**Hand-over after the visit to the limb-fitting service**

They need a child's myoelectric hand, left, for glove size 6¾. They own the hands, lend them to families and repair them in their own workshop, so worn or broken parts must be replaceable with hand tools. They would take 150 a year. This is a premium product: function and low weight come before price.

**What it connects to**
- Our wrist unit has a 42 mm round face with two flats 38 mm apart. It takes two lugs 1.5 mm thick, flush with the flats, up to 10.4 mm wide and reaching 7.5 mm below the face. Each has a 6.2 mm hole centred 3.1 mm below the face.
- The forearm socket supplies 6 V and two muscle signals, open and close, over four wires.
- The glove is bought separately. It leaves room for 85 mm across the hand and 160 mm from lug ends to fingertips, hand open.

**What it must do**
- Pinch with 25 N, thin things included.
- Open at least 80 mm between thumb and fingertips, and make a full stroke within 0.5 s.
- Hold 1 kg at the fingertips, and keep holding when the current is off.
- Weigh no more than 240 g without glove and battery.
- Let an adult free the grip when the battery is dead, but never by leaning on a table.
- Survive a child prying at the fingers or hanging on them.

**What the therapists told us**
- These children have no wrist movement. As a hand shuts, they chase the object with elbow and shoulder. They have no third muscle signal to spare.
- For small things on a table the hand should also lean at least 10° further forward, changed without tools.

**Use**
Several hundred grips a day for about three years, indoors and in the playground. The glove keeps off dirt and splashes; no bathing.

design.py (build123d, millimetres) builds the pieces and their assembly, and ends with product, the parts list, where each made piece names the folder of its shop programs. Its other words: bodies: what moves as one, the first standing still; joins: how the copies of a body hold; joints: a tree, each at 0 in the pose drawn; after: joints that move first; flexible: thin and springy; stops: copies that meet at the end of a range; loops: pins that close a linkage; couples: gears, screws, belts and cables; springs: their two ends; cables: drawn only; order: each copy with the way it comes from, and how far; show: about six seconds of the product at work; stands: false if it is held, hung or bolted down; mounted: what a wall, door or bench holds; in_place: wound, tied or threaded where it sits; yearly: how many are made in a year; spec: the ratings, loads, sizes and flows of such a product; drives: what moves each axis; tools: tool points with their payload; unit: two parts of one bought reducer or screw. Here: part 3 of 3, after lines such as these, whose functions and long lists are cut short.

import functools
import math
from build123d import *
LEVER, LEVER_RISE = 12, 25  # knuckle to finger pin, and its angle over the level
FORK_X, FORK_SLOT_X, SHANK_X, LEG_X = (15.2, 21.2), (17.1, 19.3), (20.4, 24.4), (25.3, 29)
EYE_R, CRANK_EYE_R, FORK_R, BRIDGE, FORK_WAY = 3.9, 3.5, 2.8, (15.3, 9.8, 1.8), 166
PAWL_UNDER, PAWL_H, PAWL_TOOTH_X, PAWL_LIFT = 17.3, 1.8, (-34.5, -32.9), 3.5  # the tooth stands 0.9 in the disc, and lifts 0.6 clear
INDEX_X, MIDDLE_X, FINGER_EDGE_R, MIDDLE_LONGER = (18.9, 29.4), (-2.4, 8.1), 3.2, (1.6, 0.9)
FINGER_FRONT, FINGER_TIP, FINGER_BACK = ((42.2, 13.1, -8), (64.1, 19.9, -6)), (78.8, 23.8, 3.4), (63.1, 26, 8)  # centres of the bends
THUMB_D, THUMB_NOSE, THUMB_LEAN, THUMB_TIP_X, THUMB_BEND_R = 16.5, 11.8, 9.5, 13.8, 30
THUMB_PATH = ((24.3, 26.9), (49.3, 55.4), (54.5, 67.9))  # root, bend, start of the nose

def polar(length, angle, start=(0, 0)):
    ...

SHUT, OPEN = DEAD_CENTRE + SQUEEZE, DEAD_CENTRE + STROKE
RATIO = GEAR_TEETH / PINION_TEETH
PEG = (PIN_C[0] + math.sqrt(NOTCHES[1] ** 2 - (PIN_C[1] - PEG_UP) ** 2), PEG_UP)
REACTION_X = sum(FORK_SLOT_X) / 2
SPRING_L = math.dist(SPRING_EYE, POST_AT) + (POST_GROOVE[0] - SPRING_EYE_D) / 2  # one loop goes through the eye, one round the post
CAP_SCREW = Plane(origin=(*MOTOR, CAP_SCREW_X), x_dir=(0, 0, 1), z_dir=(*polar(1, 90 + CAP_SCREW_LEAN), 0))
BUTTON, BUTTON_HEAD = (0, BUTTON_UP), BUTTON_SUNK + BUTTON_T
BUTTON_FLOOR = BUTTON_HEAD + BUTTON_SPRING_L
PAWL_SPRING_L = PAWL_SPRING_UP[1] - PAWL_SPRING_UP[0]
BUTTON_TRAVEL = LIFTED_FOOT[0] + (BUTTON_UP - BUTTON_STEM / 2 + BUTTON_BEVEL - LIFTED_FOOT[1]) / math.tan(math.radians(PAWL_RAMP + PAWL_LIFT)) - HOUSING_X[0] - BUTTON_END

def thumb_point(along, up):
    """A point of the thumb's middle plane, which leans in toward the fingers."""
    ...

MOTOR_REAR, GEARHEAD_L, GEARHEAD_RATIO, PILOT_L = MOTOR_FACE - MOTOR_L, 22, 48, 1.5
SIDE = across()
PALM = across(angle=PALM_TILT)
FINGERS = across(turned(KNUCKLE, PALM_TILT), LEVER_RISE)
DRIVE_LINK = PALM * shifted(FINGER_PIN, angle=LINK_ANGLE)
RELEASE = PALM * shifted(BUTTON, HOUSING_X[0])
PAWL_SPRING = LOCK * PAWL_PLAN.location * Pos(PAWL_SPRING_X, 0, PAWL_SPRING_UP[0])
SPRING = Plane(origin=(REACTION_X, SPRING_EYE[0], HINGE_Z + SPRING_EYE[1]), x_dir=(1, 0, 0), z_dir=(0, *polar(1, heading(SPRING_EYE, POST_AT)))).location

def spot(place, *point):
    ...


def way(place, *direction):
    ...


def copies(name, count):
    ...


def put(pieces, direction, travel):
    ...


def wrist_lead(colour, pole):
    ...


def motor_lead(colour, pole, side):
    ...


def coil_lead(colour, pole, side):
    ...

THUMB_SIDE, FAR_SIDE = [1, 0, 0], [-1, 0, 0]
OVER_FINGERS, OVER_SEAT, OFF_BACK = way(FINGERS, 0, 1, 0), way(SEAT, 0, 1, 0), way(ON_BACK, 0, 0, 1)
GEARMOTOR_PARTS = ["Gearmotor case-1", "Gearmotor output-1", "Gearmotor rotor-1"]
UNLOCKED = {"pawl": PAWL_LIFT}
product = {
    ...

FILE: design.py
    "loops": [
        {"between": ["drive link", "fingers"], "at": spot(FINGERS, LEVER, 0, sum(SHANK_X) / 2), "axis": THUMB_SIDE},
        {"between": ["reaction link", "frame"], "at": spot(SIDE, *PEG, REACTION_X), "axis": THUMB_SIDE},
    ],
    "couples": [
        {"follows": "pinion", "drive": "grip", "ratio": -RATIO, "between": ["Pinion-1", "Main gear-1"]},
        {"follows": "rotor", "drive": "pinion", "ratio": GEARHEAD_RATIO, "between": ["Gearmotor rotor-1", "Gearmotor output-1"], "unit": True},
    ],
    "stops": [
        {"joint": "grip", "at": round(SHUT, 1), "between": ["Finger pair-1", "Thumb-1"]},
        {"joint": "grip", "at": round(OPEN, 1), "between": ["Drive link-1", "Housing-1"]},
        {"joint": "pawl", "at": PAWL_LIFT, "between": ["Pawl-1", "Magnet core-1"]},
        {"joint": "pawl", "at": 0, "between": ["Pawl-1", "Lock disc-1"]},
        {"joint": "release", "at": 0, "between": ["Button clip-1", "End cap-1"]},
        {"joint": "release", "at": round(BUTTON_TRAVEL, 2), "between": ["Release button-1", "Pawl-1"]},
    ],
    "springs": [
        {"copy": "Spring-1", "from": ["reaction link", spot(SPRING, 0, 0, 0)], "to": ["palm", spot(SPRING, 0, 0, SPRING_L)]},
        {"copy": "Pawl spring-1", "from": ["palm", spot(PAWL_SPRING, 0, 0, 0)], "to": ["pawl", spot(PAWL_SPRING, 0, 0, PAWL_SPRING_L)]},
        {"copy": "Button spring-1", "from": ["palm", spot(RELEASE, 0, 0, BUTTON_FLOOR)], "to": ["button", spot(RELEASE, 0, 0, BUTTON_HEAD)]},
    ],
    # Rated is what the motor gives for good, at 0.9 A. Peak is a wide grip, at 2.4 A for a fraction of a second: the lock holds it after that. The speed is without load.
    "drives": [{"joint": "grip", "by": ["Gearmotor case-1", "Gearmotor output-1"], "rated": 0.54, "peak": 1.53, "speed": 412, "brake": True}],
    "tools": [{"on": "Finger pair-1", "at": spot(FINGERS, *FINGER_TIP[:2], THUMB_TIP_X), "payload_kg": 1}],
    # Supply: 6 V, 2.8 A at most, from the fused battery and the switch in the forearm socket, by the wrist socket, two leads, plug J1 and the resettable fuse F1, which holds 1.1 A and opens on a lasting stall.
    # U2 makes 5 V, 15 mA, of it for the controller U1 and the Hall sensor U3.
    # Electrodes, open and close: wrist socket, two leads, J1, filters with the pull-downs R9 and R10, analogue inputs of U1.
    # Crank angle, from dead centre: U3 reads the magnet in the gear shaft through the housing. U1 halts the motor at 12 degrees, and slows and halts it before the open stop.
    # Motor: 6 V, 0.9 A running and 2.4 A at most, from the H-bridge Q1 to Q4 (4 A) by J2. U1 reads the current at the shunt R8, filtered and amplified, and limits it by the crank's angle, so that the pinch stays at 30 N:
    # 2.4 A from 110 degrees, 1.6 A at 60, 1.1 A at 40, 0.55 A at 20, where the bare tips meet, and 0.37 A at 12. An angle that is out of range, or does not follow the motor, gives the lowest limit.
    # In closing, a rise by a fifth of the limit is a touch: U1 shorts the motor, whose inertia then gives 28 N at most in the glove, squeezes slowly up to the limit, and cuts off after 0.5 s there.
    # Lock magnet: 6 V, 0.37 A, from Q7 with the flyback diode D1 by J3. Before it opens the hand, U1 nudges the motor shut, which takes the load off the pawl.
    # The socket's switch cuts motor and magnet, and the pawl then holds the grip, until the release button is pressed or the clutch slips.
    # Motor and coil each come with their leads and plug, which trail behind them as they go in and are then bedded in the groove with silicone; the wrist leads are bonded into the block's scallop.
    "cables": [
        *[wrist_lead(colour, pole) for pole, colour in enumerate(("red", "black", "yellow", "white"))],
        motor_lead("red", 0, -1), motor_lead("black", 1, 1), coil_lead("blue", 0, -1), coil_lead("blue", 2, 1),
    ],
    "order": [
        {"group": "palm", "steps": [
            {"put": ["Housing-1"]},
            put(["Wrist bush-1", "Knuckle bush-2", "Bearing cup-1", "Bearing needles-1", "Pinion bush-1", "Cover pin-1"], THUMB_SIDE, 25),
            put("Board pin-1", OFF_BACK, 10),
            put(["Wrist bush-2", "Knuckle bush-1"], FAR_SIDE, 7),
            put("Bearing sleeve-1", THUMB_SIDE, 20),
            put(["Bearing cup-2", "Bearing needles-2"], THUMB_SIDE, 20),
            {"group": "motor", "steps": [{"put": GEARMOTOR_PARTS}, *[put(piece, FAR_SIDE, 12) for piece in ("Clutch plate-1", "Lock disc-1", "Clutch plate-2", "Clutch spring-1", "Clutch plate-3", "Clutch nut-1")]]},
            put("@motor", FAR_SIDE, 75),
            put(copies("Motor screw", 2), THUMB_SIDE, 15),
            put("Pinion-1", THUMB_SIDE, 12),
            put("Thumb arm-1", THUMB_SIDE, 25),
            put(copies("Arm screw", 2), THUMB_SIDE, 30),
            {"group": "crank", "steps": [
                {"put": ["Drive link-1"]},
                put(["Eye bush-1", "Crank bush-1"], FAR_SIDE, 16),
                put("Reaction link-1", way(DRIVE_LINK, *polar(-1, FORK_WAY), 0), 12),
                put("Link pin-1", FAR_SIDE, 12),
                {"group": "wheel", "steps": [{"put": ["Gear shaft-1"]}, put("Main gear-1", THUMB_SIDE, 12), put("Crank pin-1", THUMB_SIDE, 12), put("Angle magnet-1", FAR_SIDE, 10)]},
                put("@wheel", FAR_SIDE, 20),
            ]},
            put("@crank", THUMB_SIDE, 35),
            {"group": "lock", "steps": [
                {"put": ["Magnet core-1"]},
                {"put": ["Coil-1"], "in_place": "wound"},
                put("Pawl spring-1", way(PALM, 0, 1, 0), 8),
                put("Pawl-1", way(PALM, 0, 1, 0), 8),
                put("Pawl pin-1", way(PALM, 1, 0, 0), 10),
            ]},
            put("@lock", FAR_SIDE, 45),
            put(copies("Lock screw", 2), way(PALM, 0, -1, 0), 20),
            {"group": "cap", "steps": [{"put": ["End cap-1"]}, put("Button spring-1", FAR_SIDE, 10), put("Release button-1", FAR_SIDE, 10), put("Button clip-1", way(PALM, -1, 0, 0), 10)]},
            put("@cap", FAR_SIDE, 10),
            put("Cap screw-1", way(PALM * CAP_SCREW.location, 0, 0, 1), 15),
            put("Finger pair-1", OVER_FINGERS, 40),
            put("Seat-1", OVER_FINGERS, 40),
            put(["Knuckle shaft-1", "Finger pin-1"], THUMB_SIDE, 45),
            put("End pin-1", FAR_SIDE, 20),
            put("Triangular plate-1", THUMB_SIDE, 10),
            put(copies("Plate screw", 3), THUMB_SIDE, 12),
            put(["Ring finger-1", "Little finger-1"], OVER_SEAT, 40),
            *[put(washer, OVER_SEAT, 15) for washer in copies("Finger washer", 4)],
            put(copies("Finger screw", 4), OVER_SEAT, 15),
        ]},
        {"put": ["Wrist plate-1"]},
        put("Wrist socket-1", [0, 0, 1], 30),
        put("@palm", [0, 0, 1], 40),
        put("Hinge pin-1", FAR_SIDE, 45),
        put(["Tab-1", "Peg-1"], THUMB_SIDE, 25), put("Tab-2", FAR_SIDE, 10),
        put("Tab screw-1", THUMB_SIDE, 15), put("Tab screw-2", FAR_SIDE, 15),
        put("Hinge screw-1", [0, 0, -1], 15),
        {"group": "thumb", "steps": [{"put": ["Thumb-1"]}, put(copies("Thumb insert", 2), FAR_SIDE, 10)]},
        put("@thumb", THUMB_SIDE, 30),
        put(copies("Thumb screw", 2), FAR_SIDE, 15),
        {"group": "cover", "steps": [{"put": ["Side cover-1"]}, put("Cover insert-1", FAR_SIDE, 10), put("Spring post-1", FAR_SIDE, 10)]},
        put("@cover", THUMB_SIDE, 30),
        put("Cover screw-1", THUMB_SIDE, 15), put("Post screw-1", FAR_SIDE, 15),
        put("Spring-1", way(SPRING, 0, 1, 0), 20),
        *[put(piece, OFF_BACK, 20) for piece in ("Board film-1", "Board-1", "Board spacer-1", "Insulator-1", "Board plate-1", "Board screw-1")],
    ],
    "show": [
        {"move": UNLOCKED, "seconds": 0.2},
        {"move": {"grip": round(OPEN, 1)}, "seconds": 1.2},
        {"move": {"grip": round(SHUT, 1)}, "seconds": 1.6},
        {"move": {"grip": 60}, "seconds": 1.4},
        {"move": {"grip": 0}, "seconds": 1.2},
        {"move": {"pawl": 0}, "seconds": 0.4},
    ],
    "stands": False,
    "mounted": copies("Tab", 2),
    "spec": {
        "grams": 205, "volts": 6,
        # A pinch of 25 N at the tips, from the gearmotor's peak torque. Nearer shut the controller holds it to 30 N, or 35 with its scatter; on thin things it takes the glove's thickness to reach that.
        "work": [{"drive": "grip", "by": "motor", "out": "knuckle", "travel": 70, "newtons": 1950, "rated": 1530}],
        "loads": [{"on": "Thumb-1", "newtons": 35, "way": [0, 0.7, -0.7], "at": spot(SIDE, *thumb_point(*THUMB_PATH[-1]))},
                  {"on": "Finger pair-1", "newtons": 35, "way": OVER_FINGERS, "at": spot(FINGERS, *FINGER_TIP[:2], sum(INDEX_X) / 2)}],
    },
}
